**Sun-tracking sky radiometer**

**Who and why**
- Aerosol research stations need sun and sky brightness all day, every day, without an operator.

**What it must do**
- Follow the sun, scan the sky and read 315, 400, 500, 675, 870, 940 and 1020 nm plus a dark value, in a 1° field.
- Read the sky from 3.5° off the sun's centre.
- Find the sun when it stands 5° off the expected place.
- Cover azimuth 270° each way from south, and elevation −45° to +140°.
- Move in steps of 0.005° or less and repeat within 0.1°.
- Turn both axes at 12°/s, with 10 N·m.

**Site**
- Plinth top 480 mm across, with three M8 studs 120° apart on a 310 mm circle.
- Height up to 620 mm with the optics level. Nothing swings beyond 430 mm from the azimuth axis.
- Up to 20 kg, for one person to carry.
- Rain, dust and full sun, −25 to +40 °C. Readings must not drift with air temperature.
- Survives a 100 N push on the far end of the optics, in any direction.

**Connections**
- Mains 100 to 240 V AC, 200 W at most.
- RS-232 to the station's computer, and a four-wire rain sensor.

**Service**
- Boards and drives can be reached with hand tools while the instrument stands on its plinth.

**Volume, cost and maker**
- 40 a year.
- Works cost up to 6,000 dollars each; tooling up to 3,000 dollars for the whole product.
- The maker is a small instrument workshop. It can't pay for hardened moulds or press tools, and two fitters do all assembly.

**Design reasoning**

**What the loads come to**

The instrument weighs little and moves slowly, so the 100 N push governs strength. The optics need a long shade tube (sized below), which ends 352 mm from the elevation axis. The push gives 100 × 0.352 = 35 N·m there. With the barrel 140 mm to one side, it gives 100 × 0.379 = 38 N·m about the azimuth axis.

With the barrel upright, its tip stands 485 + 352 = 837 mm high, and the push tips the stand with 84 N·m. At 16 kg, with feet on a 190 mm radius, its own weight resists with 16 × 9.81 × 0.095 = 15 N·m. The studs must therefore hold it. Each passes a 9 mm hole in a foot arm, with one nut below the arm and one above, so tightening doesn't bend the arm or disturb the level.

**One detector behind a wheel**

Seven detectors would need seven light paths, each with its own drift. One silicon photodiode covers all bands, so a wheel carries seven filters and one shut place for the dark reading. The lens is fused silica, which passes 315 nm. A 1.75 mm field stop at a focal length of 100 mm gives 1.75 / 100 rad = 1.0°.

The wheel sits directly on a small stepper. A place is 45°, or 25 whole steps, so the motor's detent holds it with the current off and the motor doesn't warm the detector. A wheel of about 50 g needs some 0.0004 N·m to reach 90°/s in 0.1 s; the motor gives 0.06.

**How long the shade must be**

The lens stop is 8 mm across, and the last of four 13 mm baffles stands 234 mm ahead of it. The edge of the field needs a radius of 4 + 234 × tan 0.5° = 6.0 mm, and 6.5 is there. Direct light on the lens stop ends at atan(10.5 / 234) = 2.6°, plus 0.3° for the sun's half width: 2.9°. A shade half as long would let the sun in beyond 4°.

**Barrel beside the head, not in a fork**

A fork over the pedestal looks balanced. But the barrel with its plugs reaches 199 mm behind its axis, and must swing clear of the tray where the azimuth cables coil, whose top is at 405 mm. With 50 mm from axis to clamp top, the fork version is at least 405 + 199 + 50 = 654 mm high, over the limit. Beside the head, the barrel passes the zenith freely and the height is 550 mm. The arm clears the head's side cover by 9 mm.

**Two axes, one drive**

Strain-wave gears with encoders would point well, but they would take a large share of the cost aim and need brakes. I use a bought, lapped worm set: one start, 100 teeth, module 0.8. Its lead angle is atan(0.8 / 16) = 2.9°, so friction locks it.

A 1.8° stepper with four microsteps, a 24:30 belt and the worm give 1.8 / 4 / 1.25 / 100 = 0.0036° a step. At 12°/s the motor turns at 250 rpm. Counting on half its 0.55 N·m and 35% efficiency, each axis gets 0.275 × 125 × 0.35 = 12 N·m. The barrel's imbalance takes about 0.5 N·m.

The belt is there for room. A motor in line with the worm would sit 48 mm off the axis and reach out to 76 mm. In the pedestal's 79 mm radius, that leaves 21 mm each way along the worm, and the worm's carrier alone takes 29.5.

Each output shaft runs in two 6006 bearings, 80 mm apart. The push on the upright barrel loads the upper azimuth bearing with about 800 N, a tenth of its static rating. Both axes share housing, spacers, gear plate, carrier, motor and worm set, so 80 of each are needed a year.

**More than one turn without a slip ring**

Five cables rise through the 20 mm bore of the azimuth shaft and lie as a slack spiral in a tray. A slip ring would cost more and wear. The azimuth turns 300° each way, so a fixed stop would block it. A loose stop ring, taken along by a dog, adds a turn before its flag meets a hardened pin at about 310°. The same flag runs through two home switches. In elevation a vane covers its switch below level, so the controller knows which way home lies.

**Finding the sun**

A quadrant diode 7.8 mm across lies 47 mm behind a 3 mm pinhole. The spot touches it up to atan((3.9 + 1.5) / 47) = 6.5° off. Three screws shift the sensor's tube by 0.6 mm, or 0.7°, to align it with the closed radiometer.

**Water and heat**

Lip seals close both shafts, O-rings close the barrel, and a desiccant capsule dries it. The base has a gutter with two breather drains below the socket bores. A white hood stands off the head and is open below, so air rises behind it. A 10 W heater holds the detector block at 40 °C, behind an acetal pad and foam.

**How the pieces are made**

The pedestal is hollow, with a side opening and a 5 mm wall. From solid it would start as a 216 × 250 mm billet of 25 kg. A sand casting in A356 needs only a pattern and one core. It asks for 1.5° of draft on the service boss, and machining only at foot, opening and spigot.

Covers, brackets and the board rack are 5052 sheet, cut by laser and folded where needed. The hood is a sheared strip, folded. The output shafts are turned in 303 stainless, because the seals run on them. Most of the remaining structure is 6061, turned or milled from stock. The cable tray, with its trumpet mouth, is printed in nylon powder. None of these needs a hardened tool.

Worm sets, motors, bearings, seals, optics, plugs and the 24 V, 75 W supply are bought.

**Assembly and service**

The fitters build each axis unit on the bench and set its mesh at the tightest place. The azimuth unit goes into the pedestal, and that onto the wired base. Head floor and harness follow, then the board rack, the elevation unit and the covers. The optics are built on the barrel's front plate before the tube slides over. The finished barrel is laid in its clamps last, and held until the caps close, because it is nose-heavy.

In service, the mains plug is pulled first. Ten screws free the pedestal's cover. With the wires to board and fuse off, two more free the rack. A hand then reaches supply, belt and worm carrier through a 110 × 173 mm opening. The elevation mesh lies behind the hood and the far cover.

**Check against the brief**

- Bands, dark place and field: met, 1.0°. A single lens focuses 315 nm nearer than 1020 nm, so the field's edge is softer there, though its half-value width stays 1.0°.
- Sky near the sun: to be tested. Direct light leaves the lens stop at 2.9°, but at 3.5° it still touches the lens outside that stop and may scatter there. If it does, the lens ring's bore must shrink from 15 to 11 mm.
- Finding the sun: met, 6.5° against 5°.
- Travel: met, ±300° against ±270°, and −60° to +160° against −45° to +140°. At +160° the signal cable's bend is estimated at 28 mm radius against the 26 it needs; this and the spiral's life are to be tested. A tighter bend would call for a longer cable loop.
- Step: met, 0.0036° against 0.005°. Repeatability: to be tested; tooth play is 0.03 / 40 rad = 0.04°. There is no encoder, so lost steps show only when the sun sensor sees the sun, or at the next homing.
- Speed and torque: to be tested. 12 N·m is calculated against 10, before imbalance and seal drag: a thin margin, above all with cold grease. If it falls short, the axes need stronger motors.
- Plinth: met, 420 of 480 mm over the feet, and the studs fit. Height: met, 550 of 620 mm. Swing: met, 386 of 430 mm.
- Mass: 16 kg estimated, to be weighed.
- Push: to be tested. The front clamp takes 100 × 372 / 40 = 930 N, up to 900 N of it on one M3 screw, or 180 MPa in shear. Class A2-70 bears about 0.58 × 450 = 260 MPa and must be specified; the model names only 304 steel. Pressure on the worm wheel's teeth is estimated at 330 MPa against 425 allowed. The locked worm must also hold without creeping.
- Rain and dust: to be tested. The worm grease needs renewing yearly.
- Electronics at −25 to +40 °C: not shown. The closed pedestal's temperature in full sun has to be worked out and held against the ratings of supply and drivers, as has their cold start.
- Drift: missed at the hot end. The heater can't cool, so in full sun at +40 °C the block rises above its set point. Below that, to be tested: the filters and the amplifier aren't heated. Before release, the set point must go above the hottest the block gets unheated, which has to be measured in full sun at +40 °C. The heater's 60 °C cut-out may then have to rise too, and the photodiode's dark signal grows. The model still has the 40 °C set point and the 60 °C cut-out.
- Mains and power: met, since a 75 W supply stays well below 200 W. RS-232 and rain sensor: met, each has its socket.
- Service: met for the controller, the supply and both axis drives. Missed for the amplifier board and the filter wheel's motor: the barrel must come off its clamps and be opened in a clean room. I see no cheap way round that outdoors, so a question to the buyer, to be answered before release: may the station keep a calibrated spare barrel, at extra cost, and swap it on the plinth by four clamp screws and three plugs?
- Cost and tooling: not costed. Quotes have to be added up before release, against 6,000 dollars each and 3,000 for tooling. The shared axis unit, bought worm sets, counted steps and the sand casting serve them.

design.py (build123d, millimetres) builds the pieces and their assembly, and ends with product, the parts list, where each made piece names the folder of its shop programs. Its other words: bodies: what moves as one, the first standing still; joins: how the copies of a body hold; joints: a tree, each at 0 in the pose drawn; couples: gears, screws, belts and cables; followers: pushed along until they touch; cables: drawn only; order: each copy with the way it comes from, and how far; show: about six seconds of the product at work; pushed: stays until it is moved on; yearly: how many are made in a year; spec: the ratings, loads, sizes and flows of such a product; drives: what moves each axis; tools: tool points with their payload. Part 1 of 4:

FILE: design.py
"""Sun-tracking sky radiometer: levelling base, pedestal, head and optical barrel, on two worm-driven axes."""
import functools
import math
from collections import namedtuple

from build123d import *


# ---------------------------------------------------------------- pose and axes
BASE_TURN = -8
ELEVATION = 31.5
AZIMUTH_TRAVEL = 300  # each way from south
ELEVATION_TRAVEL = (-60, 160)
AXIS_Z = 485  # elevation axis above the foot tips
BARREL_Y = -140  # barrel's centre line from the azimuth axis

# ---------------------------------------------------------------- base (x toward the service cover)
RING_D, RING_Z0, RING_Z1 = 204, 27, 58
WELL_D, WELL_Z = 152, 37
GUTTER_W, GUTTER_Z, DRAIN_D, DRAIN_ANGLES = 11, 30, 6, (0, 180)  # round the well's floor, and lower than the sockets' bores
REGISTER_D, REGISTER_H = 162, 6  # centres the pedestal
FOOT_ANGLES = (60, 180, 300)
FOOT_R, ARM_T, ARM_ROOT, ARM_TIP = 190, 12, 79, 208
ARM_ROOT_W, ARM_TIP_W = 66, 30
ARM_SCREWS = [(88, -20), (88, 20)]  # countersunk from below
# An M8 stud, set in the site's plinth, passes each arm. After levelling, one nut is run up under the arm by hand and one is tightened on top:
# the preload stays between the two nuts, and neither bends the arm nor presses on the foot.
ANCHOR_R = 155
DISC_D, DISC_Z0, DISC_Z1, FOOT_H = 40, 10, 18, 39
LEVEL_AT, LEVEL_D, LEVEL_Z0, LEVEL_Z1 = (134, 40), 24, 23, 33  # in its arm's frame
LEVEL_SCREWS = [(LEVEL_AT[0] + x, 14) for x in (-6, 6)]
SOCKET_ANGLES, SOCKET_Z = (-20, 20, 120), 43
SOCKET_W, SOCKET_PITCH, SOCKET_T, SOCKET_HOLE = 30, 23, 3, 21  # flanged socket, shell size 20
SOCKET_FLAT, SOCKET_GASKET, SOCKET_LIFT = 100.8, 1, 0.8
PLATE_ANGLE, PLATE_L, PLATE_H, PLATE_T, PLATE_R, PLATE_Z = -40.5, 40, 16, 0.5, 1.5, 49.5

# ---------------------------------------------------------------- pedestal
BODY_D, BODY_WALL, FLANGE_Z = 168, 5, 67
EAVES_Z, ROOF_Z, SPIGOT_D, SPIGOT_Z = 290, 294, 78, 308
FLANGE_SCREW_R = 93.5
BOSS_X, BOSS_W, BOSS_H, BOSS_Z, BOSS_RIM = 85.5, 132, 195, 177.5, 11
GASKET_T, GASKET_GAP, COVER_T = 2, 1.6, 5
COVER_SCREWS = [(s * 60.5, v) for s in (-1, 1) for v in (-59, 0, 59)] + [(s * 33, v * 92) for s in (-1, 1) for v in (-1, 1)]
SEAT_Z = 284  # the bearing housing bears here
SPIGOT_SEAL_D, SCREW_SEAL_RECESS = 6.4, 0.8  # an O-ring of 1 cord shuts the hole under each of the spigot's screws
SHEET_T, BEND_R = 2, 2

# ---------------------------------------------------------------- axis unit, twice: z to the output, 0 at the gear plate
HOUSING_D, HOUSING_WAIST, HOUSING_L, HOUSING_FLANGE, HOUSING_BOLTS = 76, 62, 100, 12, 67
SEAL_D, SEAL_W, NECK_D, SHAFT_BORE = 58, 7, 45, 20
MAIN_BEARING, BEARING_Z = (30, 55, 13), (2, 82)  # 6006-2RS, 80 apart
MAIN_SHIM, NIP = (45, 54.9, 0.5), 0.03  # DIN 988, picked to the measured stack, so that the gear plate nips the outer rings
PRELOAD = 0.1  # the shaft spacer is faced shorter than the bearing spacer, by the pair's measured end play and 0.02
WORM_BEARING, WORM_BEARING_Y = (8, 19, 6), (-27.5, 23)  # 719/8 angular contact, face to face; each bears over 2 kN of thrust
WORM_FIT = 0.01  # of their bores on the k5 journals
WORM_SHIM = (13, 18.9, 0.5)  # DIN 988, picked to preload them
MODULE, TEETH, PRESSURE_ANGLE, BACKLASH = 0.8, 100, 20, 0.03  # 0.04 degrees at the axis
WORM_D, WORM_L, WORM_HUB_D = 16, 26, 13.5  # one start; lead angle 2.9 degrees, so it locks itself
WORM_COLLAR_D, WORM_END, WORM_PIN_D, WORM_PIN_L, WORM_PIN_Y = 11, 51, 2.5, 12, 18
LEAD = math.pi * MODULE
WHEEL_D, WHEEL_W, WHEEL_Z, WHEEL_HUB_D, WHEEL_HUB_L, THROAT = MODULE * TEETH, 10, -26, 44, 8, 0.45
CENTRES = (WHEEL_D + WORM_D) / 2
KEY_W, KEY_L, KEY_Z, KEY_SEAT, KEY_TOP = 4, 28, -22, 12.5, 16.8  # DIN 6885, shallow for the hollow shaft
SHAFT_END, THREAD_TOP, THREAD_RELIEF = -47, -40, 2.5
GEAR_PLATE_T, JOURNAL_D, STOP_RING_Z, FLAG_W, FLAG_R = 6, 45, -13.7, 10, 39.5
CLIP_D, CLIP_Z, CLIP_W = 42.5, -15.65, 1.85  # DIN 471 groove
HUB_D, HUB_FLANGE_T, SECTOR_R, SECTOR_HALF, SECTOR_Z = 38, 3, (28.5, 33.8), 35, STOP_RING_Z - 0.5  # the sector runs round the circlip
DOG_HALF, VANE_T = 14, 3  # the dog meets the flag so many degrees before it is in line with it
STOP_R, PIN_D, STOP_L = 37.5, 5, 16  # hardened pins, which bear the stalled motor's 25 N m
STOP_ANGLES = {"azimuth": (156, 204), "elevation": (283, 338)}  # met at +-310, and at -64 and 163 degrees
SENSOR_ANGLES = {"azimuth": (144.5, 215.5), "elevation": (215.5,)}  # reached at +-303; covered by the vane from level downward
SENSOR_R, SENSOR_SCREWS = 34.5, [(51, -4.5), (51, 4.5)]
SENSOR_LEADS = (SENSOR_R + 12, 0, -9)
CARRIER_X, CARRIER_Y, CARRIER_Z, CHEEK = (-12.5, 14, 22), 29.5, (-13, 20), 8  # about the worm's middle
CARRIER_SCREWS, EAR_SCREW, EAR_T = [(18, 13), (18, -2), (18, -17)], (-6, -34.5), 6  # their heads face away from the gear plate
CHEEK_SCREWS = [(16, 14), (16, -8), (-7, 14)]  # x, z about the worm's axis
MOTOR_PLATE_T, PULLEY_Y = 4, 35
BELT_PITCH, BELT_TEETH, BELT_CENTRES, PULLEY_TEETH = 2, 90, 62.97, (30, 24)  # 1.8 / 4 microsteps / 1.25 / 100 = 0.0036 degrees
BELT_ANGLE = {"azimuth": 101.5, "elevation": -71}  # from the worm to its motor, which leaves a key its way to the carrier's screws
MOTOR_W, MOTOR_L, MOTOR_PITCH, MOTOR_PILOT, MOTOR_SHAFT = 56.4, 41, 47.14, 38.1, 6.35  # NEMA 23

# ---------------------------------------------------------------- neck and head
COLLAR_Z, COLLAR_H = 308.5, 8
NECK_Z, STEP_D, STEP_H, NECK_FLANGE_D, FLOOR_Z = 349, 85, 6, 104, 363
NECK_SOCKET, NECK_PILOT, NECK_BOLTS, FLOOR_BOLTS = 3, 50, 33, 70
HEAD_X, HEAD_Y, HEAD_L, HEAD_W, HEAD_TOP, HEAD_SKIRT = 24, 7, 198, 170, 550, 372.5  # middle, size
BOX_L, BOX_W, BOX_TOP, END_T, FLOOR_T = 174, 162, 538, 6, 15
INNER_L = BOX_L - 2 * END_T
LIP_Z, LIP_L, LIP_SCREWS, LIP_SCREW_AT = 371, 14, (-69, 0, 69), 8
BEVEL = LIP_Z - FLOOR_Z - (HEAD_W - BOX_W) / 2 + SHEET_T * math.sqrt(2)  # the covers' lips lie on it
COVER_FLANGE, COVER_TOP = 16, 546
HOOD_SCREWS = [(s * 74, z) for s in (-1, 1) for z in (391, 523)]
HOOD_TOP_SCREW = (0, 531)
HEAD_SOCKETS = [(-47, 437), (10, 437), (-47, 392)]  # y, z: signal, power, sun sensor
WALL_Y, WALL_T, WALL_POCKET, END_POCKET = -73, 10, 7, 3.5  # bearing plate
FLOOR_EDGE_SCREWS, WALL_EDGE_SCREWS = (-45, HEAD_Y, 59), (415, 495)
ROOF_SCREWS = [(HEAD_X + s * (BOX_L - END_T) / 2, y) for s in (-1, 1) for y in (-35, 50)]
FOAM_T = 3
TRAY_D, TRAY_T, TRAY_H, TRAY_Z, TRAY_SCREW_CIRCLE = 110, 2, 26, FLOOR_Z + FLOOR_T + 1, 92
COIL_R, COIL_PITCH, COIL_TURNS, COIL_LAYER = 17, 5.6, 4.5, 4.4  # the harness in its tray at mid-travel; it winds up or unwinds by a whole turn
GRIP_AT, GRIP_L, GRIP_W = (35, 48.5), 10, 9  # where it leaves the tray

# ---------------------------------------------------------------- barrel: z along the light's path, x up, 0 on the elevation axis
TUBE_D, TUBE_WALL, TUBE_Z0, TUBE_Z1, TUBE_SEAT = 84, 2.5, -136, 94, 80
LID_LIP, LID_T, RIM_SCREW_Z = 2, 16, 7
TUBE_MOUTH, MOUTH_L = 81, 7.5  # wider than the plates' O-rings, which so pass the rim holes untouched
FRONT_Z, REAR_Z = TUBE_Z1 + LID_LIP, TUBE_Z0 - LID_LIP
CLAMP_HALF, CLAMP_FLAT, CLAMP_T, CLAMP_GAP, CLAMP_SPLIT, CLAMP_LEDGE, PINCH_Y = 50, 20, 8, 32, 1.2, 32, 46
SADDLE_SCREWS = [(-46.5, -10), (-46.5, 10), (-19, 45.5)]
CRADLE_IN, CRADLE_OUT, CRADLE_BOLTS = 43.5, 53, 30
OPTIC_X = 22  # light path above the barrel's centre, sun sensor as far below
SLEEVE_D, SLEEVE_L, SLEEVE_SEAT, CELL_D, CELL_L = 40, 65, 42, 32, 33
COLLIMATOR_D, COLLIMATOR_WALL, TIP_D, TIP_L = 30, 2, 33, 19
BAFFLES, BAFFLE_L, BAFFLE_HOLE = 4, 52, 13  # they shade the lens stop from the sun's whole disc 3 degrees off it
BAFFLE_Z, BAFFLE_CLIP_D, BAFFLE_CLIP_GROOVE = 4, 27.2, (2.8, 4.1)  # they stand on a circlip in a DIN 472 groove
COLLIMATOR_L = BAFFLE_Z + BAFFLES * BAFFLE_L - 0.5
LENS_D, LENS_Z, LENS_EDGE, LENS_STOP = 20, 21, 2, 8  # f 100
FIELD_STOP = 1.75  # 1 degree at f 100
CHASSIS_D, CHASSIS_Z, CHASSIS_T, POST_R, POST_ANGLES = 77, 21, 4, 34, (60, 180, 300)
FILTER_WHEEL_D, FILTER_WHEEL_Z, FILTER_WHEEL_T, PLACES = 60, 28.5, 6, 8
FILTER_D, FILTER_T, FILTER_POCKET, FILTER_CLEAR = 12.5, 4, 4.8, 10
BANDS = (315, 400, 500, 675, 870, 940, 1020)
INDEX_R, INDEX_ANGLE, RETAINER_R, RETAINER_T, SHIM_T = 27, 112.5, 12, 1, 0.5
MAGNET_D = 3  # the wheel's index, read by a Hall switch: no lamp burns in the barrel
SMALL_MOTOR_W, SMALL_MOTOR_L, SMALL_MOTOR_PITCH, SMALL_MOTOR_SHAFT = 28, 32, 23, 5  # NEMA 11
BLOCK_X, BLOCK_W, BLOCK_T, PAD_T, BLOCK_SCREW_Y = (-6, 7), 26, 18, 2, 9
AMPLIFIER_Z, BOARD_T = -24, 1.6
REAR_SOCKETS, DRYER_X, DRYER_D, DRYER_H = [(3, -17), (3, 17)], -28, 26, 13
SUN_BASE_D, SUN_BASE_L, SUN_SEAT, SUN_SCREW_Y, GLAND_Z = 37, 24, 16, 14.5, 7.5
SUN_D, SUN_BORE, SUN_TUBE_L, SUN_CAP_Z, SUN_CAP_L, DRIP_D = 27, 19, 88.8, 88, 22, 39
PINHOLE_SEAT, PINHOLE_Z, SUN_GROOVE, SUN_GROOVE_D = 21, 48, (2.4, 6.6), 24  # in the sun sensor's tube
# Three screws shift the tube, and its pinhole, over the diode: +-0.7 degrees, to aim it with the radiometer on the sun while the barrel is shut.
AIM_ANGLES, AIM_Z, AIM_PLAY = (-82, 38, 158), 4.5, 0.6
GLAND_THREAD, GLAND_FLAT, GLAND_SEAT_D = 10, 17.2, 13  # the thread is long enough to line the whole hole
GLAND_SEAL, GLAND_LIFT = (8, 11, 1), 0.8

# ---------------------------------------------------------------- electrics in the pedestal
SUPPLY_X, SUPPLY_Y, SUPPLY_Z, SUPPLY_HOLES = -4, 24, 90, [(x, y) for x in (-37.5, 37.5) for y in (-38.5, 38.5)]
SUPPLY_BRACKET_W, SUPPLY_BRACKET_H, SUPPLY_ROOT_W, SUPPLY_ROOT_H = 90, 100, 56, 9
BRACKET_FOOT, FOOT_HOLE = 26, 17
RACK_X, RACK_T, RACK_Z0, RACK_Z1 = 55, 3, 93, 259  # with two screws out, the rack leaves by the service opening
RACK_ROOT_W, RACK_FOOT_Z, RACK_SCREWS, CLINCH_HOLE = 60, 106, [(-34, 99), (34, 99)], 5.4
LEAD_TIE_AT = (-41, 205)  # y, z; it holds the fuse's two leads to the rack
FUSE_Z, FUSE_L, FUSE_EARS = 248, 44, 52  # the mains fuse lies right behind the service cover
HARNESS_R, HARNESS_D, TIE_X, TIE_Z = 5, 4, 4, 126  # five cables on a circle, tied below the azimuth shaft, clear of its motor, and coiled above it
BOARD_W, BOARD_H, BOARD_Z, BOARD_POST = 90, 130, 170, 8
BOARD_HOLES = [(x, y) for x in (-40, 40) for y in (-60, 0, 60)]
SUPPLY_FEET, RACK_FEET = (-18, 18), (-18, 18)
FILTER_AT, FILTER_EARS = (2, -50), 52
EARTH_SCREWS, EARTH_TAG_ANGLES, COVER_STUD_AT = [(44, -40), (57, 18)], (20, 100), (42, 70)  # the mains' earth; the bond to the service cover, and its stud there
WASHER = (4.3, 9, 0.8)  # ISO 7089, M4
SPRING_WASHER, TOOTHED_WASHER, TAG_T = (4.1, 7, 1.2), (4.3, 8, 0.5), 1  # DIN 7980 and DIN 6798 A, pressed flat
PLUGS = {"data": (-27, -56), "azimuth motor": (-11, -56), "azimuth sensors": (2.5, -56), "supply": (13.5, -56), "rain": (26.5, -56),
         "elevation motor": (-35.5, -44), "elevation sensor": (-21, -44), "sun": (-7, -44), "signal": (13, -44), "power": (34.3, -44)}
AMPLIFIER_PLUGS = {"signal": (-15, 11), "power": (-15, -11), "filter motor": (-4, 22), "block": (0, -22), "photodiode": (28, 0)}

PRESS = 0.02  # seats of the stop pins and drain plugs are reamed this much under size
LOW = (Align.CENTER, Align.CENTER, Align.MIN)
COARSE = {2: 0.4, 2.5: 0.45, 3: 0.5, 4: 0.7, 5: 0.8, 6: 1, 8: 1.25}
X, Y, Z = Vector(1, 0, 0), Vector(0, 1, 0), Vector(0, 0, 1)
FLIP = Rot(180, 0, 0)


# ================================================================ sketches and holes
def section(*corners):
    """Half section of a turned piece, from corners (diameter, z) or (diameter, z, chamfer)."""
    plain_corners, points = [Vector(c[0] / 2, c[1]) for c in corners], []
    for k, (corner, at) in enumerate(zip(corners, plain_corners)):
        beside = (plain_corners[k - 1], plain_corners[(k + 1) % len(corners)])
        points += [at + (other - at).normalized() * corner[2] for other in beside] if len(corner) > 2 else [at]
    return outline([(p.X, p.Y) for p in points], Plane.XZ)


def outline(corners, plane=Plane.XY):
    """Closed outline through corners (u, v) or (u, v, radius)."""
    turn = sum(a[0] * b[1] - a[1] * b[0] for a, b in zip(corners, [*corners[1:], corners[0]]))
    with BuildSketch(plane) as sketch:
        Polygon(*[c[:2] for c in (corners if turn > 0 else corners[::-1])], align=None)
        for u, v, radius in [c for c in corners if len(c) > 2]:
            fillet(sketch.vertices().sort_by_distance((u, v, 0))[0], radius)
    return sketch.sketch


def mirrored(half):
    """Corners of an outline that is symmetric about its first axis."""
    return [*half, *[(c[0], -c[1], *c[2:]) for c in half[::-1]]]


def window(u0, u1, v0, v1, radius, plane=Plane.XY):
    return outline([(u0, v0, radius), (u1, v0, radius), (u1, v1, radius), (u0, v1, radius)], plane)


def polar(radius, angle):
    return radius * math.cos(math.radians(angle)), radius * math.sin(math.radians(angle))


def square(pitch):
    return [(x * pitch / 2, y * pitch / 2) for x in (-1, 1) for y in (-1, 1)]


def facing(at, way):
    """A place on a face; its z points out of the metal."""
    return Location(Plane(origin=at, z_dir=way))


def on_top(points, z):
    return [Pos(x, y, z) for x, y in points]


def under(points, z):
    return [Pos(x, y, z) * FLIP for x, y in points]


def circle(diameter, count, start=0):
    return [polar(diameter / 2, start + 360 * k / count) for k in range(count)]


def radial(diameter, z, angles):
    return [Rot(0, 0, a) * Pos(diameter / 2, 0, z) * Rot(0, 90, 0) for a in angles]


Drilled = namedtuple("Drilled", "at d depth kind through pitch sink")


def plain(places, d, depth, through=True, sink=0):
    return [Drilled(at, d, depth, "plain", through, 0, sink) for at in places]


def reamed(places, d, depth):
    return [Drilled(at, d, depth, "reamed", True, 0, 0) for at in places]


def tapped(places, d, depth, through=False, pitch=None):
    """A blind one is drilled three pitches deeper than its thread."""
    return [Drilled(at, d, depth, "tapped", through, pitch or COARSE[d], 0) for at in places]


def drill(holes):
    """Cuts the holes in the piece that is being built; blind ones end in the drill's point."""
    tools = []
    for hole in holes:
        core, bottom = hole.d - hole.pitch, -hole.depth - 3 * hole.pitch
        mouth = [(hole.sink, 0), (hole.d, (hole.d - hole.sink) / 2)] if hole.sink else [(hole.d, 0)]
        pilot = [(core, -hole.depth), (core, bottom)] if hole.pitch else []
        end = [(0, -hole.depth)] if hole.through else [*pilot, (0, bottom - 0.3 * core)]
        tools.append(hole.at * Solid.revolve(section((0, 0), *mouth, (hole.d, -hole.depth), *end).face(), 360, Axis.Z))
    if tools:
        add(tools, mode=Mode.SUBTRACT)


def socket_screws(places, lift=0):
    return [at * Pos(x, y, lift) for at in places for x, y in square(SOCKET_PITCH)]


# ================================================================ base
BASE_SOCKETS = radial(2 * SOCKET_FLAT, SOCKET_Z, SOCKET_ANGLES)
FLANGE_SCREWS = [polar(FLANGE_SCREW_R, a) for a in FOOT_ANGLES]
WELL_SCREWS = {"supply": [(SUPPLY_X + x, SUPPLY_Y - FOOT_HOLE) for x in SUPPLY_FEET], "rack": [(RACK_X - RACK_T - FOOT_HOLE, y) for y in RACK_FEET],
               "filter": [(FILTER_AT[0] + s * FILTER_EARS / 2, FILTER_AT[1]) for s in (-1, 1)]}
DRAINS = under([polar((WELL_D - GUTTER_W) / 2, a) for a in DRAIN_ANGLES], RING_Z0)
BASE_RING_HOLES = [
    *tapped([Rot(0, 0, a) * at for a in FOOT_ANGLES for at in under(ARM_SCREWS, RING_Z0 + ARM_T)], 6, 10),
    *tapped(on_top(FLANGE_SCREWS, RING_Z1), 6, 14),
    *tapped(on_top(sum(WELL_SCREWS.values(), []), WELL_Z), 4, 5.6),
    *tapped(on_top(EARTH_SCREWS, WELL_Z), 4, WELL_Z - RING_Z0, through=True),
    *reamed(DRAINS, DRAIN_D - PRESS, GUTTER_Z - RING_Z0),
    *plain(BASE_SOCKETS, SOCKET_HOLE, 27, through=False),
    *tapped(socket_screws(BASE_SOCKETS), 3, 7)]


REGISTER_GROOVE = (RING_Z1 + 2, RING_Z1 + 4)


def arm_seat():
    return window(ARM_ROOT, RING_D / 2 + 8, -ARM_ROOT_W / 2 - 0.1, ARM_ROOT_W / 2 + 0.1, 6.5, Plane.XY.offset(RING_Z0))


def make_base_ring(holes=BASE_RING_HOLES):
    top, groove, (low, high) = RING_Z1 + REGISTER_H, REGISTER_D - 2.4, REGISTER_GROOVE  # for an O-ring of 1.5 cord
    with BuildPart() as ring:
        revolve(section((0, RING_Z0), (RING_D, RING_Z0, 0.5), (RING_D, RING_Z1, 0.3), (REGISTER_D - 0.1, RING_Z1),
                        (REGISTER_D - 0.1, low), (groove, low), (groove, high), (REGISTER_D - 0.1, high),
                        (REGISTER_D - 0.1, top, 0.8), (WELL_D, top, 0.5), (WELL_D, GUTTER_Z), (WELL_D - 2 * GUTTER_W, GUTTER_Z),
                        (WELL_D - 2 * GUTTER_W, WELL_Z), (0, WELL_Z)), Axis.Z)
        for a in FOOT_ANGLES:
            extrude(Rot(0, 0, a) * arm_seat(), ARM_T, mode=Mode.SUBTRACT)
        with Locations(*BASE_SOCKETS):  # flats for the sockets
            Box(2 * RING_Z1, 2 * SOCKET_W, 5, align=LOW, mode=Mode.SUBTRACT)
        drill(holes)
    return ring.part


FOOT_ARM_HOLES = [*plain(under(ARM_SCREWS, 0), 6.6, ARM_T, sink=13.5), *plain([Pos(ANCHOR_R, 0, ARM_T)], 9, ARM_T),
                  *tapped([Pos(FOOT_R, 0, ARM_T)], 8, ARM_T, through=True), *tapped(on_top(LEVEL_SCREWS, ARM_T), 3, ARM_T, through=True)]


def make_foot_arm(holes=FOOT_ARM_HOLES):
    with BuildPart() as arm:
        extrude(outline(mirrored([(ARM_ROOT, ARM_ROOT_W / 2, 7), (ARM_ROOT + 18, ARM_ROOT_W / 2), (ARM_TIP, ARM_TIP_W / 2, 4)])), ARM_T)
        drill(holes)
    return arm.part


LEVELLING_SCREW_HOLES = plain(radial(DISC_D, (DISC_Z0 + DISC_Z1) / 2, (0, 90, 180, 270)), 4, 8, through=False)  # for a tommy bar
LEVELLING_THREAD = (DISC_Z1 + 2.5, FOOT_H)


def make_levelling_screw(holes=LEVELLING_SCREW_HOLES):
    with BuildPart() as screw:
        revolve(section((0, 0), (2, 0), (8, 4), (8, DISC_Z0), (DISC_D, DISC_Z0, 0.6), (DISC_D, DISC_Z1, 0.6), (8, DISC_Z1),
                        (8, FOOT_H, 0.8), (0, FOOT_H)), Axis.Z)
        drill(holes)
    return screw.part


LEVEL_TABS = [(x - LEVEL_AT[0], y - LEVEL_AT[1]) for x, y in LEVEL_SCREWS]
LEVEL_HOLDER_HOLES = plain(on_top(LEVEL_TABS, RING_Z0 - LEVEL_Z0), 3.4, RING_Z0 - LEVEL_Z0)


def make_level_holder(holes=LEVEL_HOLDER_HOLES):
    r, tall, tab = LEVEL_D / 2, LEVEL_Z1 - LEVEL_Z0, RING_Z0 - LEVEL_Z0
    with BuildPart() as holder:
        Cylinder(r, tall, align=LOW)
        extrude(outline([(-r, 0), (r, 0), (r, -32, 3), (-r, -32, 3)]), tab)  # lies under the arm
        with Locations((0, 0, tab)):
            Cylinder(10.1, tall, align=LOW, mode=Mode.SUBTRACT)  # 20 mm vial
        drill(holes)
    return holder.part


def make_rating_plate():
    with BuildPart() as plate:
        Cylinder(RING_D / 2 + PLATE_T, PLATE_H)
        Cylinder(RING_D / 2, PLATE_H, mode=Mode.SUBTRACT)
        half = math.degrees(PLATE_L / RING_D)
        extrude(outline([(0, 0), polar(RING_D, -half), polar(RING_D, half)]), PLATE_H, both=True, mode=Mode.INTERSECT)
        fillet(plate.edges().sort_by(SortBy.LENGTH)[:4], PLATE_R)
    return plate.part


# ================================================================ pedestal
BOSS_FACE = Plane(origin=(BOSS_X, 0, BOSS_Z), x_dir=Y, z_dir=X)
SPIGOT_SCREWS = on_top(circle(HOUSING_BOLTS, 4), SPIGOT_Z)
PEDESTAL_HOLES = [*plain(under(FLANGE_SCREWS, RING_Z1), 6.6, FLANGE_Z - RING_Z1), *plain(SPIGOT_SCREWS, 4.3, SPIGOT_Z - SEAT_Z),
                  *tapped([Location(BOSS_FACE) * at for at in on_top(COVER_SCREWS, 0)], 4, 7)]


def pedestal_shell(face=BOSS_X):
    """The cast outside, between flange and spigot; the mould parts square to x, and the boss has 1.5 degrees of draft."""
    r, w, h, root = BODY_D / 2, BOSS_W / 2, BOSS_H / 2, 40
    lean = math.tan(math.radians(1.5))
    low, high = (face - BOSS_X) * lean, (BOSS_X - root) * lean
    with BuildPart() as shell:
        with BuildSketch(Plane.XY.offset(FLANGE_Z)) as plan:
            Circle(r - 0.2)
            add(outline(mirrored([(root, w + high), (face, w - low)])))
            fillet([v for v in plan.vertices() if root < v.X < face - 1 and abs(v.Y) > w - 1], 5)
        extrude(amount=EAVES_Z - FLANGE_Z)
        boss = extrude(outline(mirrored([(root, h + high), (face, h - low)]), Plane.XZ.shift_origin((0, 0, BOSS_Z))), r, both=True, mode=Mode.PRIVATE)
        sides = [(r - 1, h + 5), (r, h + 5), (r, h - 0.1, 3), (r + 4, h - 0.1)]
        coves = revolve(outline(mirrored(sides), Plane.XZ.shift_origin((0, 0, BOSS_Z))), Axis.Z, mode=Mode.PRIVATE)  # blend its top and bottom into the wall
        add(boss + coves, mode=Mode.INTERSECT)
        revolve(outline([(0, FLANGE_Z), (r, FLANGE_Z), (r, EAVES_Z, 7), (SPIGOT_D / 2, ROOF_Z, 3), (SPIGOT_D / 2, SPIGOT_Z), (0, SPIGOT_Z)], Plane.XZ), Axis.Z)
    return shell.part


def pedestal_room(seat=SEAT_Z, bore=SEAL_D, past=0):
    """The cored inside: well, service opening and the bore of the spigot."""
    r, pad = BODY_D / 2 - BODY_WALL, HOUSING_D / 2 + 2
    with BuildPart() as room:
        revolve(outline([(0, RING_Z1 - past), (r, RING_Z1 - past), (r, EAVES_Z - BODY_WALL, 4), (pad + 8, ROOF_Z - BODY_WALL - 1), (pad - 2 * (SEAT_Z - seat), seat),
                         (bore / 2, seat), (bore / 2, SPIGOT_Z + past), (0, SPIGOT_Z + past)], Plane.XZ), Axis.Z)
        w, h = BOSS_W / 2 - BOSS_RIM, BOSS_H / 2 - BOSS_RIM
        extrude(window(-w, w, -h, h, 8, BOSS_FACE.offset(past)), -45 - past)
    return room.part


def make_pedestal(holes=PEDESTAL_HOLES):
    with BuildPart() as pedestal:
        add(pedestal_shell())
        revolve(section((0, RING_Z1), (RING_D, RING_Z1, 0.3), (RING_D, FLANGE_Z, 0.5), (0, FLANGE_Z)), Axis.Z)
        add(pedestal_room(), mode=Mode.SUBTRACT)
        depth = RING_Z1 + REGISTER_H + 0.5
        revolve(section((0, RING_Z1), (REGISTER_D + 1.6, RING_Z1), (REGISTER_D, RING_Z1 + 0.8), (REGISTER_D, depth), (0, depth)), Axis.Z, mode=Mode.SUBTRACT)
        revolve(section((0, SPIGOT_Z), (SEAL_D + 1, SPIGOT_Z), (SEAL_D, SPIGOT_Z - 0.5), (0, SPIGOT_Z - 0.5)), Axis.Z, mode=Mode.SUBTRACT)  # lead-in for the seal
        drill(plain(SPIGOT_SCREWS, SPIGOT_SEAL_D, SCREW_SEAL_RECESS))
        drill(holes)
    return pedestal.part


def make_service_cover():
    with BuildPart() as cover:
        extrude(window(-BOSS_W / 2, BOSS_W / 2, -BOSS_H / 2, BOSS_H / 2, 2), COVER_T)
        drill(plain(on_top(COVER_SCREWS, COVER_T), 4.5, COVER_T))
    return cover.part


def make_service_gasket():
    w, h = BOSS_W / 2, BOSS_H / 2
    with BuildPart() as gasket:
        extrude(window(-w, w, -h, h, 2), GASKET_T)
        extrude(window(BOSS_RIM - w, w - BOSS_RIM, BOSS_RIM - h, h - BOSS_RIM, 8), GASKET_T, mode=Mode.SUBTRACT)
        drill(plain(on_top(COVER_SCREWS, GASKET_T), 4.5, GASKET_T))
    return gasket.part


def angle_section(t, foot, tall):
    """Bent angle across y: the heel at the origin, the foot toward -x."""
    return outline([(0, 0, 2 * t), (0, tall), (-t, tall), (-t, t, t), (-foot, t), (-foot, 0)], Plane.XZ)


SUPPLY_BRACKET_WALL = [(y, SUPPLY_Z - WELL_Z + z) for y, z in SUPPLY_HOLES]
TIE_STUD = facing((0, SUPPLY_X - TIE_X, TIE_Z - WELL_Z), X)


def upright(half):
    """Corners of an outline that is symmetric about its second axis."""
    return [*half, *[(-c[0], *c[1:]) for c in half[::-1]]]


def make_supply_bracket():
    narrow, wide = SUPPLY_ROOT_W / 2, SUPPLY_BRACKET_W / 2
    half = [(narrow, 0), (narrow, SUPPLY_ROOT_H, 2), (wide, SUPPLY_ROOT_H, 2), (wide, SUPPLY_BRACKET_H, 3)]
    with BuildPart() as bracket:
        extrude(angle_section(SHEET_T, BRACKET_FOOT, SUPPLY_BRACKET_H), wide, both=True)
        extrude(outline(upright(half), Plane.YZ), -BRACKET_FOOT, mode=Mode.INTERSECT)
        drill(plain([facing((0, y, z), X) for y, z in SUPPLY_BRACKET_WALL], 3.4, SHEET_T) + plain([TIE_STUD], 3, SHEET_T))
        drill(plain(on_top([(-FOOT_HOLE, -x) for x in SUPPLY_FEET], SHEET_T), 4.5, SHEET_T))
    return bracket.part


RACK_FLARE, RACK_NOTCH = (20, 40), (20, 20)  # heights between which the foot widens; half width and bottom of its notch for the leads
RACK_FOOT_H = RACK_FOOT_Z - WELL_Z
CLINCH_NUTS = [facing((-RACK_T, y, z - WELL_Z), -X) for y, z in RACK_SCREWS]


def rack_notch(grow=0, x=0):
    half, low = RACK_NOTCH
    return outline(upright([(half + grow, low - grow, 6 + grow), (half + grow, RACK_FOOT_H + 1)]), Plane.YZ.offset(x))


def make_rack_foot():
    """It stays in the well."""
    narrow, wide = RACK_ROOT_W / 2, BOARD_W / 2
    half = [(narrow, 0), (narrow, RACK_FLARE[0]), (wide, RACK_FLARE[1]), (wide, RACK_FOOT_H, 3)]
    with BuildPart() as foot:
        extrude(angle_section(RACK_T, BRACKET_FOOT, RACK_FOOT_H), wide, both=True)
        extrude(outline(upright(half), Plane.YZ), -BRACKET_FOOT, mode=Mode.INTERSECT)
        extrude(rack_notch(), -RACK_T, mode=Mode.SUBTRACT)
        drill(plain(CLINCH_NUTS, CLINCH_HOLE, RACK_T))
        drill(plain(on_top([(-FOOT_HOLE, y) for y in RACK_FEET], RACK_T), 4.5, RACK_T))
    return foot.part


RACK_HOLES = tapped(on_top([(s * FUSE_EARS / 2, FUSE_Z) for s in (-1, 1)], RACK_T), 3, RACK_T, through=True)


def make_board_rack(holes=RACK_HOLES):
    """Carries controller and fuse. With it out, a hand reaches harness tie, supply, worm carrier and belt."""
    with BuildPart() as rack:
        extrude(window(-BOARD_W / 2, BOARD_W / 2, RACK_Z0, RACK_Z1, 3), RACK_T)
        drill(plain(on_top([(y, BOARD_Z + z) for y, z in BOARD_HOLES] + [LEAD_TIE_AT], RACK_T), 3.4, RACK_T))
        drill(plain(on_top(RACK_SCREWS, RACK_T), 4.5, RACK_T))
        drill(holes)
    return rack.part


def make_controller_board():  # processor, clock, RS-232, three stepper drivers, heater switch
    with BuildPart() as board:
        extrude(window(-BOARD_W / 2, BOARD_W / 2, -BOARD_H / 2, BOARD_H / 2, 2), BOARD_T)
        drill(plain(on_top(BOARD_HOLES, BOARD_T), 3.2, BOARD_T))
    return board.part


# ================================================================ axis unit
HOUSING_HOLES = [*tapped(on_top(circle(HOUSING_BOLTS, 4), HOUSING_L), 4, HOUSING_FLANGE, through=True),
                 *tapped(under(circle(HOUSING_BOLTS, 4), 0), 4, HOUSING_FLANGE, through=True)]


def make_bearing_housing(holes=HOUSING_HOLES):
    seat, shoulder, pilot = MAIN_BEARING[1], BEARING_Z[1] + MAIN_BEARING[2], SEAL_D - 0.04
    with BuildPart() as housing:
        revolve(section((seat, 0, 0.8), (HOUSING_D, 0, 0.5), (HOUSING_D, HOUSING_FLANGE), (HOUSING_WAIST, HOUSING_FLANGE),
                        (HOUSING_WAIST, HOUSING_L - HOUSING_FLANGE), (HOUSING_D, HOUSING_L - HOUSING_FLANGE), (HOUSING_D, HOUSING_L, 0.5),
                        (pilot, HOUSING_L), (pilot, HOUSING_L + 2.5, 0.5), (49, HOUSING_L + 2.5), (49, shoulder), (seat, shoulder)), Axis.Z)
        drill(holes)
    return housing.part


SPACER_L = BEARING_Z[1] - BEARING_Z[0] - MAIN_BEARING[2]


def make_bearing_spacer():
    """Holds the outer rings apart."""
    with BuildPart() as spacer:
        revolve(section((50, 0), (54.8, 0, 0.5), (54.8, SPACER_L, 0.5), (50, SPACER_L)), Axis.Z)
    return spacer.part


def make_shaft_spacer():
    """The nut clamps wheel, hub and inner rings solid on it, and so preloads the two bearings against each other."""
    bore, length = MAIN_BEARING[0] + 0.1, SPACER_L - PRELOAD
    with BuildPart() as spacer:
        revolve(section((bore, 0, 0.5), (36, 0), (36, length), (bore, length, 0.5)), Axis.Z)
    return spacer.part


def output_shaft(end, holes, plug=()):
    d, shoulder = MAIN_BEARING[0], BEARING_Z[1] + MAIN_BEARING[2]
    with BuildPart() as shaft:
        revolve(section((SHAFT_BORE, SHAFT_END, 0.8), (d, SHAFT_END, 1), (d, THREAD_TOP), (27.6, THREAD_TOP), (27.6, THREAD_TOP + THREAD_RELIEF), (d, THREAD_TOP + THREAD_RELIEF),
                        (d, shoulder), (37, shoulder), (37, shoulder + 2), (NECK_D, shoulder + 2, 0.5), (NECK_D, end, 0.8), (SHAFT_BORE, end, 0.8), *plug), Axis.Z)
        with BuildSketch(Plane.YZ.offset(KEY_SEAT)):
            with Locations((0, KEY_Z)):
                SlotOverall(KEY_L, KEY_W, rotation=90)
        extrude(amount=KEY_W, mode=Mode.SUBTRACT)
        drill(holes)
    return shaft.part


AZIMUTH_END = NECK_Z + NECK_SOCKET - SEAT_Z + HOUSING_L
ELEVATION_END = WALL_Y + WALL_T + HOUSING_L - BARREL_Y - CRADLE_OUT
AZIMUTH_SHAFT_HOLES = tapped(on_top(circle(NECK_BOLTS, 4, 45), AZIMUTH_END), 5, 13)
PILOT_FLOOR, BORE_END = ELEVATION_END - 3.5, ELEVATION_END - 18
ELEVATION_SHAFT_HOLES = tapped(on_top(circle(CRADLE_BOLTS, 4, 45), ELEVATION_END), 4, 12)


def make_azimuth_shaft(holes=AZIMUTH_SHAFT_HOLES):
    return output_shaft(AZIMUTH_END, holes)


def make_elevation_shaft(holes=ELEVATION_SHAFT_HOLES):
    """Its bore is blind, so that no rain gets into the head through it."""
    return output_shaft(ELEVATION_END, holes, [(SHAFT_BORE, PILOT_FLOOR), (0, PILOT_FLOOR), (0, BORE_END + 0.3 * SHAFT_BORE), (SHAFT_BORE, BORE_END)])


def sensor_screws(angles, z):
    return [Rot(0, 0, a) * at for a in angles for at in under(SENSOR_SCREWS, z)]


GEAR_PLATE_HOLES = [
    *plain(on_top(circle(HOUSING_BOLTS, 4), 0), 4.5, GEAR_PLATE_T),
    *tapped(under([(CENTRES + x, y) for x, y in (*CARRIER_SCREWS, EAR_SCREW)], -GEAR_PLATE_T), 4, GEAR_PLATE_T, through=True),
    *reamed(on_top([polar(STOP_R, a) for a in sum(STOP_ANGLES.values(), ())], 0), PIN_D - PRESS, GEAR_PLATE_T),
    *tapped(sensor_screws(SENSOR_ANGLES["azimuth"], -GEAR_PLATE_T), 3, GEAR_PLATE_T, through=True)]
GEAR_BOSS_END, GEAR_SHOULDER, GEAR_SPIGOT = CLIP_Z - CLIP_W, STOP_RING_Z + SHEET_T + 0.1, BEARING_Z[0] - MAIN_SHIM[2] + NIP


def make_gear_plate(holes=GEAR_PLATE_HOLES):
    """Clamps the bearings' outer rings, and carries worm, stop ring, stop pins and home sensors."""
    bore = HUB_D + 1
    with BuildPart() as plate:
        extrude(outline([(72, 22, 4), (42, 22, 10), *mirrored([(18, 42, 20), (-38, 44, 6), (-49, 30, 6)]), (48, -41, 8), (72, -22, 4)]), -GEAR_PLATE_T)
        revolve(section((0, GEAR_BOSS_END), (JOURNAL_D, GEAR_BOSS_END), (JOURNAL_D, CLIP_Z), (CLIP_D, CLIP_Z), (CLIP_D, CLIP_Z + CLIP_W),
                        (JOURNAL_D, CLIP_Z + CLIP_W), (JOURNAL_D, GEAR_SHOULDER), (52, GEAR_SHOULDER), (52, -1), (MAIN_BEARING[1] - 0.06, -1),
                        (MAIN_BEARING[1] - 0.06, GEAR_SPIGOT), (48, GEAR_SPIGOT), (48, 0), (0, 0)), Axis.Z)
        Cylinder(bore / 2, 50, mode=Mode.SUBTRACT)
        drill(holes)
    return plate.part


def make_stop_ring():
    """Gives the azimuth a turn of lost motion; its flag runs through the home sensors and ends on the stop pins."""
    with BuildPart() as ring:
        with BuildSketch():
            Circle(27.5)
            Rectangle(FLAG_R, FLAG_W, align=(Align.MIN, Align.CENTER))
            Circle(JOURNAL_D / 2 + 0.15, mode=Mode.SUBTRACT)
        extrude(amount=SHEET_T)
    return ring.part


HUB_BORE, HUB_Z0, HUB_Z1 = MAIN_BEARING[0] + 0.02, WHEEL_Z + WHEEL_W / 2, BEARING_Z[0] + PRELOAD
HUB_FLANGE_Z, HUB_RIM_Z = HUB_Z0 + HUB_FLANGE_T, SECTOR_Z + VANE_T


def hub_blank(rim):
    """The turned outline of a hub whose rim reaches out to this radius."""
    flange = 2 * SECTOR_R[1]
    lip = [(flange, SECTOR_Z), (2 * rim, SECTOR_Z)] if rim > SECTOR_R[1] else []
    return section((HUB_BORE, HUB_Z0, 0.5), (flange, HUB_Z0), *lip, (2 * rim, HUB_RIM_Z), (HUB_D, HUB_RIM_Z), (HUB_D, HUB_Z1, 0.5), (HUB_BORE, HUB_Z1, 0.5))


def sector(rim, half=SECTOR_HALF, inset=0):
    """A part of the hub's rim, about +x; its ends lie the inset within the rays at +-half."""
    with BuildSketch() as sketch:
        Circle(rim)
        Circle(SECTOR_R[0], mode=Mode.SUBTRACT)
        with Locations((inset / math.sin(math.radians(half)), 0)):
            add(outline([(0, 0), polar(2 * rim, -half), polar(2 * rim, half)]), mode=Mode.INTERSECT)
    return sketch.sketch


def keyway():
    Box(KEY_TOP, KEY_W, 100, align=(Align.MIN, Align.CENTER, Align.CENTER), mode=Mode.SUBTRACT)


def wheel_hub(rim, upper):
    """Spaces the wheel from its bearing, on the same key. Of its rim a sector is left, and above that the upper outline."""
    with BuildPart() as hub:
        revolve(hub_blank(rim), Axis.Z)
        for kept, z in ((sector(rim + 1), HUB_FLANGE_Z), (upper, SECTOR_Z)):
            with BuildSketch(Plane.XY.offset(z)):
                Circle(rim + 2)
                Circle(HUB_D / 2, mode=Mode.SUBTRACT)
                add(kept, mode=Mode.SUBTRACT)
            extrude(amount=HUB_RIM_Z - z, mode=Mode.SUBTRACT)
        keyway()
    return hub.part


def make_dog_hub():
    """Its dog takes the stop ring's flag along, face to face."""
    return wheel_hub(SECTOR_R[1], sector(SECTOR_R[1] + 1, DOG_HALF, FLAG_W / 2))


def make_vane_hub():
    """Its vane covers the home sensor wherever the barrel points below level, and ends on the stop pins."""
    return wheel_hub(FLAG_R, sector(FLAG_R + 1))


WORM_SHOULDERS = (WORM_BEARING_Y[0] + WORM_BEARING[2], WORM_BEARING_Y[1])


def worm_pin(diameter):
    return radial(diameter, WORM_PIN_Y, (90,))


WORM_SHAFT_HOLES = plain(worm_pin(WORM_BEARING[0]), WORM_PIN_D, WORM_BEARING[0])


def make_worm_shaft(holes=WORM_SHAFT_HOLES):
    """The worm lies against its collar, and the two fill the room between the bearings."""
    d = WORM_BEARING[0]
    with BuildPart() as shaft:
        revolve(section((0, WORM_BEARING_Y[0]), (d, WORM_BEARING_Y[0], 0.5), (d, WORM_SHOULDERS[0]), (WORM_COLLAR_D, WORM_SHOULDERS[0]),
                        (WORM_COLLAR_D, -WORM_L / 2), (d, -WORM_L / 2), (d, WORM_END, 0.5), (0, WORM_END)), Axis.Z)
        drill(holes)
    return shaft.part


EAR_Z = CARRIER_Z[1] - EAR_T
CARRIER_HOLES = [*plain(under(CARRIER_SCREWS, CARRIER_Z[0]), 4.8, CARRIER_Z[1] - CARRIER_Z[0]), *plain(under([EAR_SCREW], EAR_Z), 4.8, EAR_T),  # the play sets the mesh
                 *[hole for x, z in CHEEK_SCREWS for hole in tapped([facing((x, CARRIER_Y, z), Y)], 4, CHEEK, through=x < 0)]]
CARRIER_SEAT, CARRIER_EXIT = WORM_BEARING[1] + 0.02, 15  # the outer rings slide in by hand; the exit lies behind the far bearing's shoulder


def carrier_block():
    (front, wall, back), ear = CARRIER_X, EAR_SCREW[1] - 4.5
    with BuildPart() as block:
        extrude(outline(mirrored([(back, CARRIER_Y), (front, CARRIER_Y), (front, CARRIER_Y - CHEEK, 2), (wall, CARRIER_Y - CHEEK, 6.5)]),
                        Plane.XY.offset(CARRIER_Z[0])), CARRIER_Z[1] - CARRIER_Z[0])
        extrude(outline([(front, -CARRIER_Y), (front, ear, 4), (0, ear, 4), (back, -CARRIER_Y)], Plane.XY.offset(EAR_Z)), EAR_T)
    return block.part


def make_worm_carrier(holes=CARRIER_HOLES):
    """Wear is taken up by sliding it in, through the service opening or with the head's far cover off."""
    with BuildPart() as carrier:
        add(carrier_block())
        drill(plain([facing((0, CARRIER_Y, 0), Y)], CARRIER_SEAT, CARRIER_Y - WORM_BEARING_Y[0], sink=CARRIER_SEAT + 0.8))
        drill(plain([facing((0, CARRIER_Y, 0), Y)], CARRIER_EXIT, 2 * CARRIER_Y))
        drill(holes)
    return carrier.part


def motor_at(axis):
    """The motor's centre on its plate, whose y runs against the unit's z."""
    return polar(BELT_CENTRES, BELT_ANGLE[axis])


def motor_plate_holes(axis):
    x, y = motor_at(axis)
    return tapped(on_top([(x + u, y + v) for u, v in square(MOTOR_PITCH)], MOTOR_PLATE_T), 4, MOTOR_PLATE_T, through=True)


def motor_plate(axis, holes):
    """Carries the motor, whose screws have play to tighten the belt, and holds the worm's bearings in."""
    (x, y), w = motor_at(axis), MOTOR_W / 2 + 1
    left, right, near, far = CARRIER_X[0], CARRIER_X[2] - 1, 0.5 - CARRIER_Z[1], -CARRIER_Z[0]
    corners = {"azimuth": [(left, near, 2), (right, near, 2), (right, y + w, 4), (x - w, y + w, 4), (x - w, y - w, 4), (left, far + 6, 6)],
               "elevation": [(left, far, 2), (right, far, 4), (x + w, y + w, 6), (x + w, y - w, 4), (left, y - w, 4)]}[axis]
    with BuildPart() as plate:
        extrude(outline(corners), MOTOR_PLATE_T)
        drill(plain([Pos(0, 0, MOTOR_PLATE_T)], 14, MOTOR_PLATE_T) + plain([Pos(x, y, MOTOR_PLATE_T)], MOTOR_PILOT + 1.2, MOTOR_PLATE_T))
        drill(plain(on_top([(u, -v) for u, v in CHEEK_SCREWS], MOTOR_PLATE_T), 4.5, MOTOR_PLATE_T))
        drill(holes)
    return plate.part


def make_azimuth_motor_plate(holes=motor_plate_holes("azimuth")):
    return motor_plate("azimuth", holes)


def make_elevation_motor_plate(holes=motor_plate_holes("elevation")):
    return motor_plate("elevation", holes)


# ================================================================ neck and head
COLLAR_SCREW = radial(SPIGOT_D, 5.2, (100,))[0]
RAIN_COLLAR_HOLES = tapped([COLLAR_SCREW], 3, (SPIGOT_D - NECK_D) / 2 + 0.1, through=True)


def make_rain_collar(holes=RAIN_COLLAR_HOLES):
    """Turns with the shaft, on which it is bedded in sealant, and roofs the seal and the housing's screws."""
    with BuildPart() as collar:
        revolve(section((SPIGOT_D - 2.2, 0), (SPIGOT_D, 0), (SPIGOT_D, COLLAR_H, 0.6), (NECK_D + 0.04, COLLAR_H, 0.3),
                        (NECK_D + 0.04, 2.3, 0.3), (SPIGOT_D - 2.2, 2.3)), Axis.Z)
        drill(holes)
    return collar.part


NECK_H = FLOOR_Z - NECK_Z
NECK_FLANGE_HOLES = [*plain(on_top(circle(NECK_BOLTS, 4, 45), NECK_H + 3), 5.5, NECK_H + 3 - NECK_SOCKET),
                     *tapped(on_top(circle(FLOOR_BOLTS, 6, 30), NECK_H), 5, NECK_H, through=True)]


def make_neck_flange(holes=NECK_FLANGE_HOLES):
    with BuildPart() as flange:
        revolve(section((NECK_D + 0.04, 0, 0.5), (STEP_D, 0, 0.6), (STEP_D, STEP_H), (NECK_FLANGE_D, STEP_H, 0.6), (NECK_FLANGE_D, NECK_H, 0.3),
                        (NECK_PILOT - 0.06, NECK_H), (NECK_PILOT - 0.06, NECK_H + 3, 0.5), (SHAFT_BORE, NECK_H + 3, 1), (SHAFT_BORE, NECK_SOCKET),
                        (NECK_D + 0.04, NECK_SOCKET)), Axis.Z)
        drill(holes)
    return flange.part


BOX_X = (HEAD_X - INNER_L / 2, HEAD_X + INNER_L / 2)  # between the end plates
BOX_Y = (HEAD_Y - BOX_W / 2, HEAD_Y + BOX_W / 2)
FLOOR_WEB = 6

SIDES = [Pos(HEAD_X, HEAD_Y) * Rot(0, 0, a) * Pos(0, -HEAD_W / 2) for a in (0, 180)]  # near and far cover


def lip_screws(below=0):
    """On a side cover's lip, which is bent 45 degrees inward."""
    return [Pos(x, 0, LIP_Z) * Rot(135, 0, 0) * Pos(0, -LIP_SCREW_AT, -below) for x in LIP_SCREWS]


def edge_screws(points, out=0):
    """On both ends of the head's inner box."""
    return [facing((x + s * out, y, z), X * s) for x, s in zip(BOX_X, (-1, 1)) for y, z in points]


FLOOR_EDGE = [(y, FLOOR_Z + FLOOR_T / 2) for y in FLOOR_EDGE_SCREWS]
WALL_EDGE = [(WALL_Y + WALL_T / 2, z) for z in WALL_EDGE_SCREWS]
TRAY_SCREWS, TRAY_FOOT_Z = circle(TRAY_SCREW_CIRCLE, 3), FLOOR_Z + FLOOR_WEB + 3
HEAD_FLOOR_HOLES = [*plain(on_top(circle(FLOOR_BOLTS, 6, 30), FLOOR_Z + FLOOR_WEB), 5.5, FLOOR_WEB), *tapped(edge_screws(FLOOR_EDGE), 4, 7.5),
                    *tapped(on_top(TRAY_SCREWS, FLOOR_Z + FLOOR_WEB), 3, FLOOR_WEB, through=True),  # the neck flange closes them
                    *tapped([side * at for side in SIDES for at in lip_screws(SHEET_T)], 4, 7.5)]


def box_section(top, plane):
    """The inner box across x, bevelled for the covers' lips."""
    y0, y1 = BOX_Y
    return outline([(y0 + BEVEL, FLOOR_Z), (y1 - BEVEL, FLOOR_Z), (y1, FLOOR_Z + BEVEL), (y1, top), (y0, top), (y0, FLOOR_Z + BEVEL)], plane)


def make_head_floor(holes=HEAD_FLOOR_HOLES):
    with BuildPart() as floor:
        extrude(box_section(FLOOR_Z + FLOOR_T, Plane.YZ.offset(BOX_X[0])), INNER_L)
        extrude(window(BOX_X[0] + 13, BOX_X[1] - 13, BOX_Y[0] + 15, BOX_Y[1] - 15, 12, Plane.XY.offset(FLOOR_Z + FLOOR_WEB)), FLOOR_T, mode=Mode.SUBTRACT)
        drill(plain([Pos(0, 0, FLOOR_Z + FLOOR_WEB)], NECK_PILOT, FLOOR_WEB))
        drill(holes)
    return floor.part


TRAY_FLOOR = TRAY_Z + TRAY_T


def make_cable_tray():
    """The harness rises through its trumpet and lies in it as a slack spiral, which takes up the azimuth's travel like a clock spring."""
    r, top, spigot, bend, (x, y) = TRAY_D / 2, TRAY_Z + TRAY_H, SHAFT_BORE / 2 - 0.2, 10, GRIP_AT
    with BuildPart() as tray:
        revolve(outline([(spigot - 1.2, FLOOR_Z - 3, 0.5), (spigot, FLOOR_Z - 3, 0.5), (spigot, TRAY_Z, bend - 1.2), (r, TRAY_Z), (r, top), (r - TRAY_T, top),
                         (r - TRAY_T, TRAY_FLOOR), (spigot - 1.2, TRAY_FLOOR, bend)], Plane.XZ), Axis.Z)
        with BuildSketch(Plane.XY.offset(TRAY_Z)):  # spout, for the grip
            add(window(0, x + GRIP_L / 2 + TRAY_T, 2 * y - r, r, 1))
            Circle(r - TRAY_T, mode=Mode.SUBTRACT)
        extrude(amount=TRAY_H)
        with Locations((x, y, TRAY_FLOOR)):
            Box(2 * x, HARNESS_D + 1, TRAY_H, align=LOW, mode=Mode.SUBTRACT)
            Box(GRIP_L, GRIP_W - 0.6, TRAY_H, align=LOW, mode=Mode.SUBTRACT)
        with Locations(*on_top(TRAY_SCREWS, FLOOR_Z + FLOOR_WEB)):
            Cylinder(5, TRAY_FLOOR - FLOOR_Z - FLOOR_WEB, align=LOW)
        drill(plain(on_top(TRAY_SCREWS, TRAY_FLOOR), 6.5, TRAY_FLOOR - TRAY_FOOT_Z) + plain(on_top(TRAY_SCREWS, TRAY_FOOT_Z), 3.4, TRAY_FOOT_Z - FLOOR_Z - FLOOR_WEB))
    return tray.part


WALL_FACE = Plane(origin=(0, WALL_Y + WALL_T, AXIS_Z), x_dir=X, z_dir=Y)  # its inner face
HOOD_POSTS = [(HEAD_Y + y, z) for y, z in (*HOOD_SCREWS, HOOD_TOP_SCREW)]
BEARING_PLATE_HOLES = [*plain([Location(WALL_FACE) * at for at in on_top(circle(HOUSING_BOLTS, 4), 0)], 4.5, WALL_T), *tapped(edge_screws(WALL_EDGE), 4, 7.5),
                       *plain(edge_screws(HOOD_POSTS[:2]), 4, 1, through=False)]  # room for the tips of the hood's standoffs


def make_bearing_plate(holes=BEARING_PLATE_HOLES):
    top, bottom = AXIS_Z - BOX_TOP, AXIS_Z - FLOOR_Z - FLOOR_T
    left, right = BOX_X
    with BuildPart() as plate:
        extrude(outline([(left, top), (right, top), (right, bottom), (left, bottom)], WALL_FACE), -WALL_T)
        extrude(outline([(48, top + 10, 8), (right - 13, top + 10, 8), (right - 13, bottom - 10, 8), (left + 13, bottom - 10, 8), (left + 13, 48, 8), (48, 48, 20)], WALL_FACE),
                -WALL_POCKET, mode=Mode.SUBTRACT)
        for face in (Location(WALL_FACE), Location(WALL_FACE.offset(-WALL_T)) * FLIP):  # housing's pilot from within, seal from without
            drill(plain([face], SEAL_D, WALL_T, sink=SEAL_D + 1))
        drill(holes)
    return plate.part


def end_plate_holes(side):
    """Side 1 is the rear end, with the sockets. The plate's outer face lies on x = 0."""
    outside = lambda points: [facing((0, y, z), X * side) for y, z in points]
    holes = [*plain(outside(FLOOR_EDGE + WALL_EDGE), 4.5, END_T), *tapped(outside(HOOD_POSTS), 3, END_T, through=True),
             *tapped(on_top([(-side * END_T / 2, y) for _, y in ROOF_SCREWS[:2]], BOX_TOP), 3, 7)]
    if side > 0:
        holes += plain(outside(HEAD_SOCKETS), SOCKET_HOLE, END_T) + tapped(socket_screws(outside(HEAD_SOCKETS)), 3, END_T, through=True)
    return holes


def end_plate(side, holes):
    y0, y1 = BOX_Y[0] + 15, BOX_Y[1] - 15
    low, high = FLOOR_Z + FLOOR_T + 6, BOX_TOP - 14
    round_sockets = [(32, low, 8), (y1, low, 8), (y1, high, 8), (y0, high, 8), (y0, 458, 8), (32, 458, 8)]
    inner = Plane.YZ.offset(-side * END_T)
    with BuildPart() as plate:
        extrude(box_section(BOX_TOP, inner), side * END_T)
        extrude(outline(round_sockets, inner) if side > 0 else window(y0, y1, low, high, 8, inner), side * END_POCKET, mode=Mode.SUBTRACT)
        drill(holes)
    return plate.part


def make_front_end_plate(holes=end_plate_holes(-1)):
    return end_plate(-1, holes)


def make_rear_end_plate(holes=end_plate_holes(1)):
    return end_plate(1, holes)


ROOF_FLANGE = 14


def make_roof():
    """Closes the inner box under the hood."""
    y0, y1 = BOX_Y
    t, top, start = SHEET_T, BOX_TOP + SHEET_T, BOX_Y[1] - SHEET_T - BEND_R
    with BuildPart() as roof:
        extrude(outline([(BOX_X[0] - END_T, y0), (BOX_X[1] + END_T, y0), (BOX_X[1] + END_T, start), (BOX_X[0] - END_T, start)], Plane.XY.offset(BOX_TOP)), t)
        extrude(outline([(start - 1, top), (y1, top, BEND_R + t), (y1, top - ROOF_FLANGE), (y1 - t, top - ROOF_FLANGE), (y1 - t, BOX_TOP, BEND_R), (start - 1, BOX_TOP)],
                        Plane.YZ.offset(HEAD_X)), INNER_L / 2 - 0.3, both=True)
        drill(plain(on_top(ROOF_SCREWS, top), 3.4, t))
    return roof.part


def make_head_gasket():
    tall = BOX_TOP - FLOOR_Z - BEVEL - 2
    with BuildPart() as gasket:
        extrude(window(-BOX_L / 2, BOX_L / 2, 0, tall, 2), FOAM_T)
        extrude(window(-INNER_L / 2, INNER_L / 2, 6, tall - 9, 3), FOAM_T, mode=Mode.SUBTRACT)
    return gasket.part


COVER_HALF = HEAD_L / 2 - SHEET_T
COVER_BOTTOM = LIP_Z + (BEND_R + SHEET_T) * math.tan(math.radians(22.5))  # where the lip's bend starts
COVER_FLANGE_HOLES = [(HEAD_W / 2 + y, z) for y, z in HOOD_SCREWS[:2]]
SHAFT_HOLE = (-HEAD_X, AXIS_Z, NECK_D + 2)
SIDE_COVER_HOLES = plain(lip_screws(), 4.5, SHEET_T)


def side_cover(shaft, holes):
    """A pan with its outer face on y = 0: a flange at each end and a lip below."""
    t, w, outer = SHEET_T, COVER_HALF, BEND_R + SHEET_T
    run, drop = polar(LIP_L, 45)[0], polar(t, 45)[0]
    with BuildPart() as cover:
        extrude(outline([(-w, COVER_FLANGE), (-w, 0, outer), (w, 0, outer), (w, COVER_FLANGE), (w - t, COVER_FLANGE), (w - t, t, BEND_R), (t - w, t, BEND_R), (t - w, COVER_FLANGE)],
                        Plane.XY.offset(COVER_BOTTOM)), COVER_TOP - COVER_BOTTOM)
        extrude(outline([(0, LIP_Z + 5), (0, LIP_Z, outer), (run, LIP_Z - run), (run + drop, LIP_Z - run + drop), (t, LIP_Z + 2 * drop - t, BEND_R), (t, LIP_Z + 5)], Plane.YZ),
                BOX_L / 2, both=True)
        drill(plain([facing((s * w, y, z), X * s) for s in (-1, 1) for y, z in COVER_FLANGE_HOLES], 3.6, t))
        if shaft:
            drill(plain([facing((SHAFT_HOLE[0], 0, SHAFT_HOLE[1]), -Y)], SHAFT_HOLE[2], t))
        drill(holes)
    return cover.part


def make_near_cover(holes=SIDE_COVER_HOLES):
    return side_cover(True, holes)


def make_far_cover(holes=SIDE_COVER_HOLES):
    return side_cover(False, holes)


PLUG_HOLE = 28
HOOD_HOLES = [*plain([facing((s * HEAD_L / 2, y, z), X * s) for s in (-1, 1) for y, z in (*HOOD_SCREWS, HOOD_TOP_SCREW)], 3.6, SHEET_T),
              *plain([facing((HEAD_L / 2, y - HEAD_Y, z), X) for y, z in HEAD_SOCKETS], PLUG_HOLE, SHEET_T)]
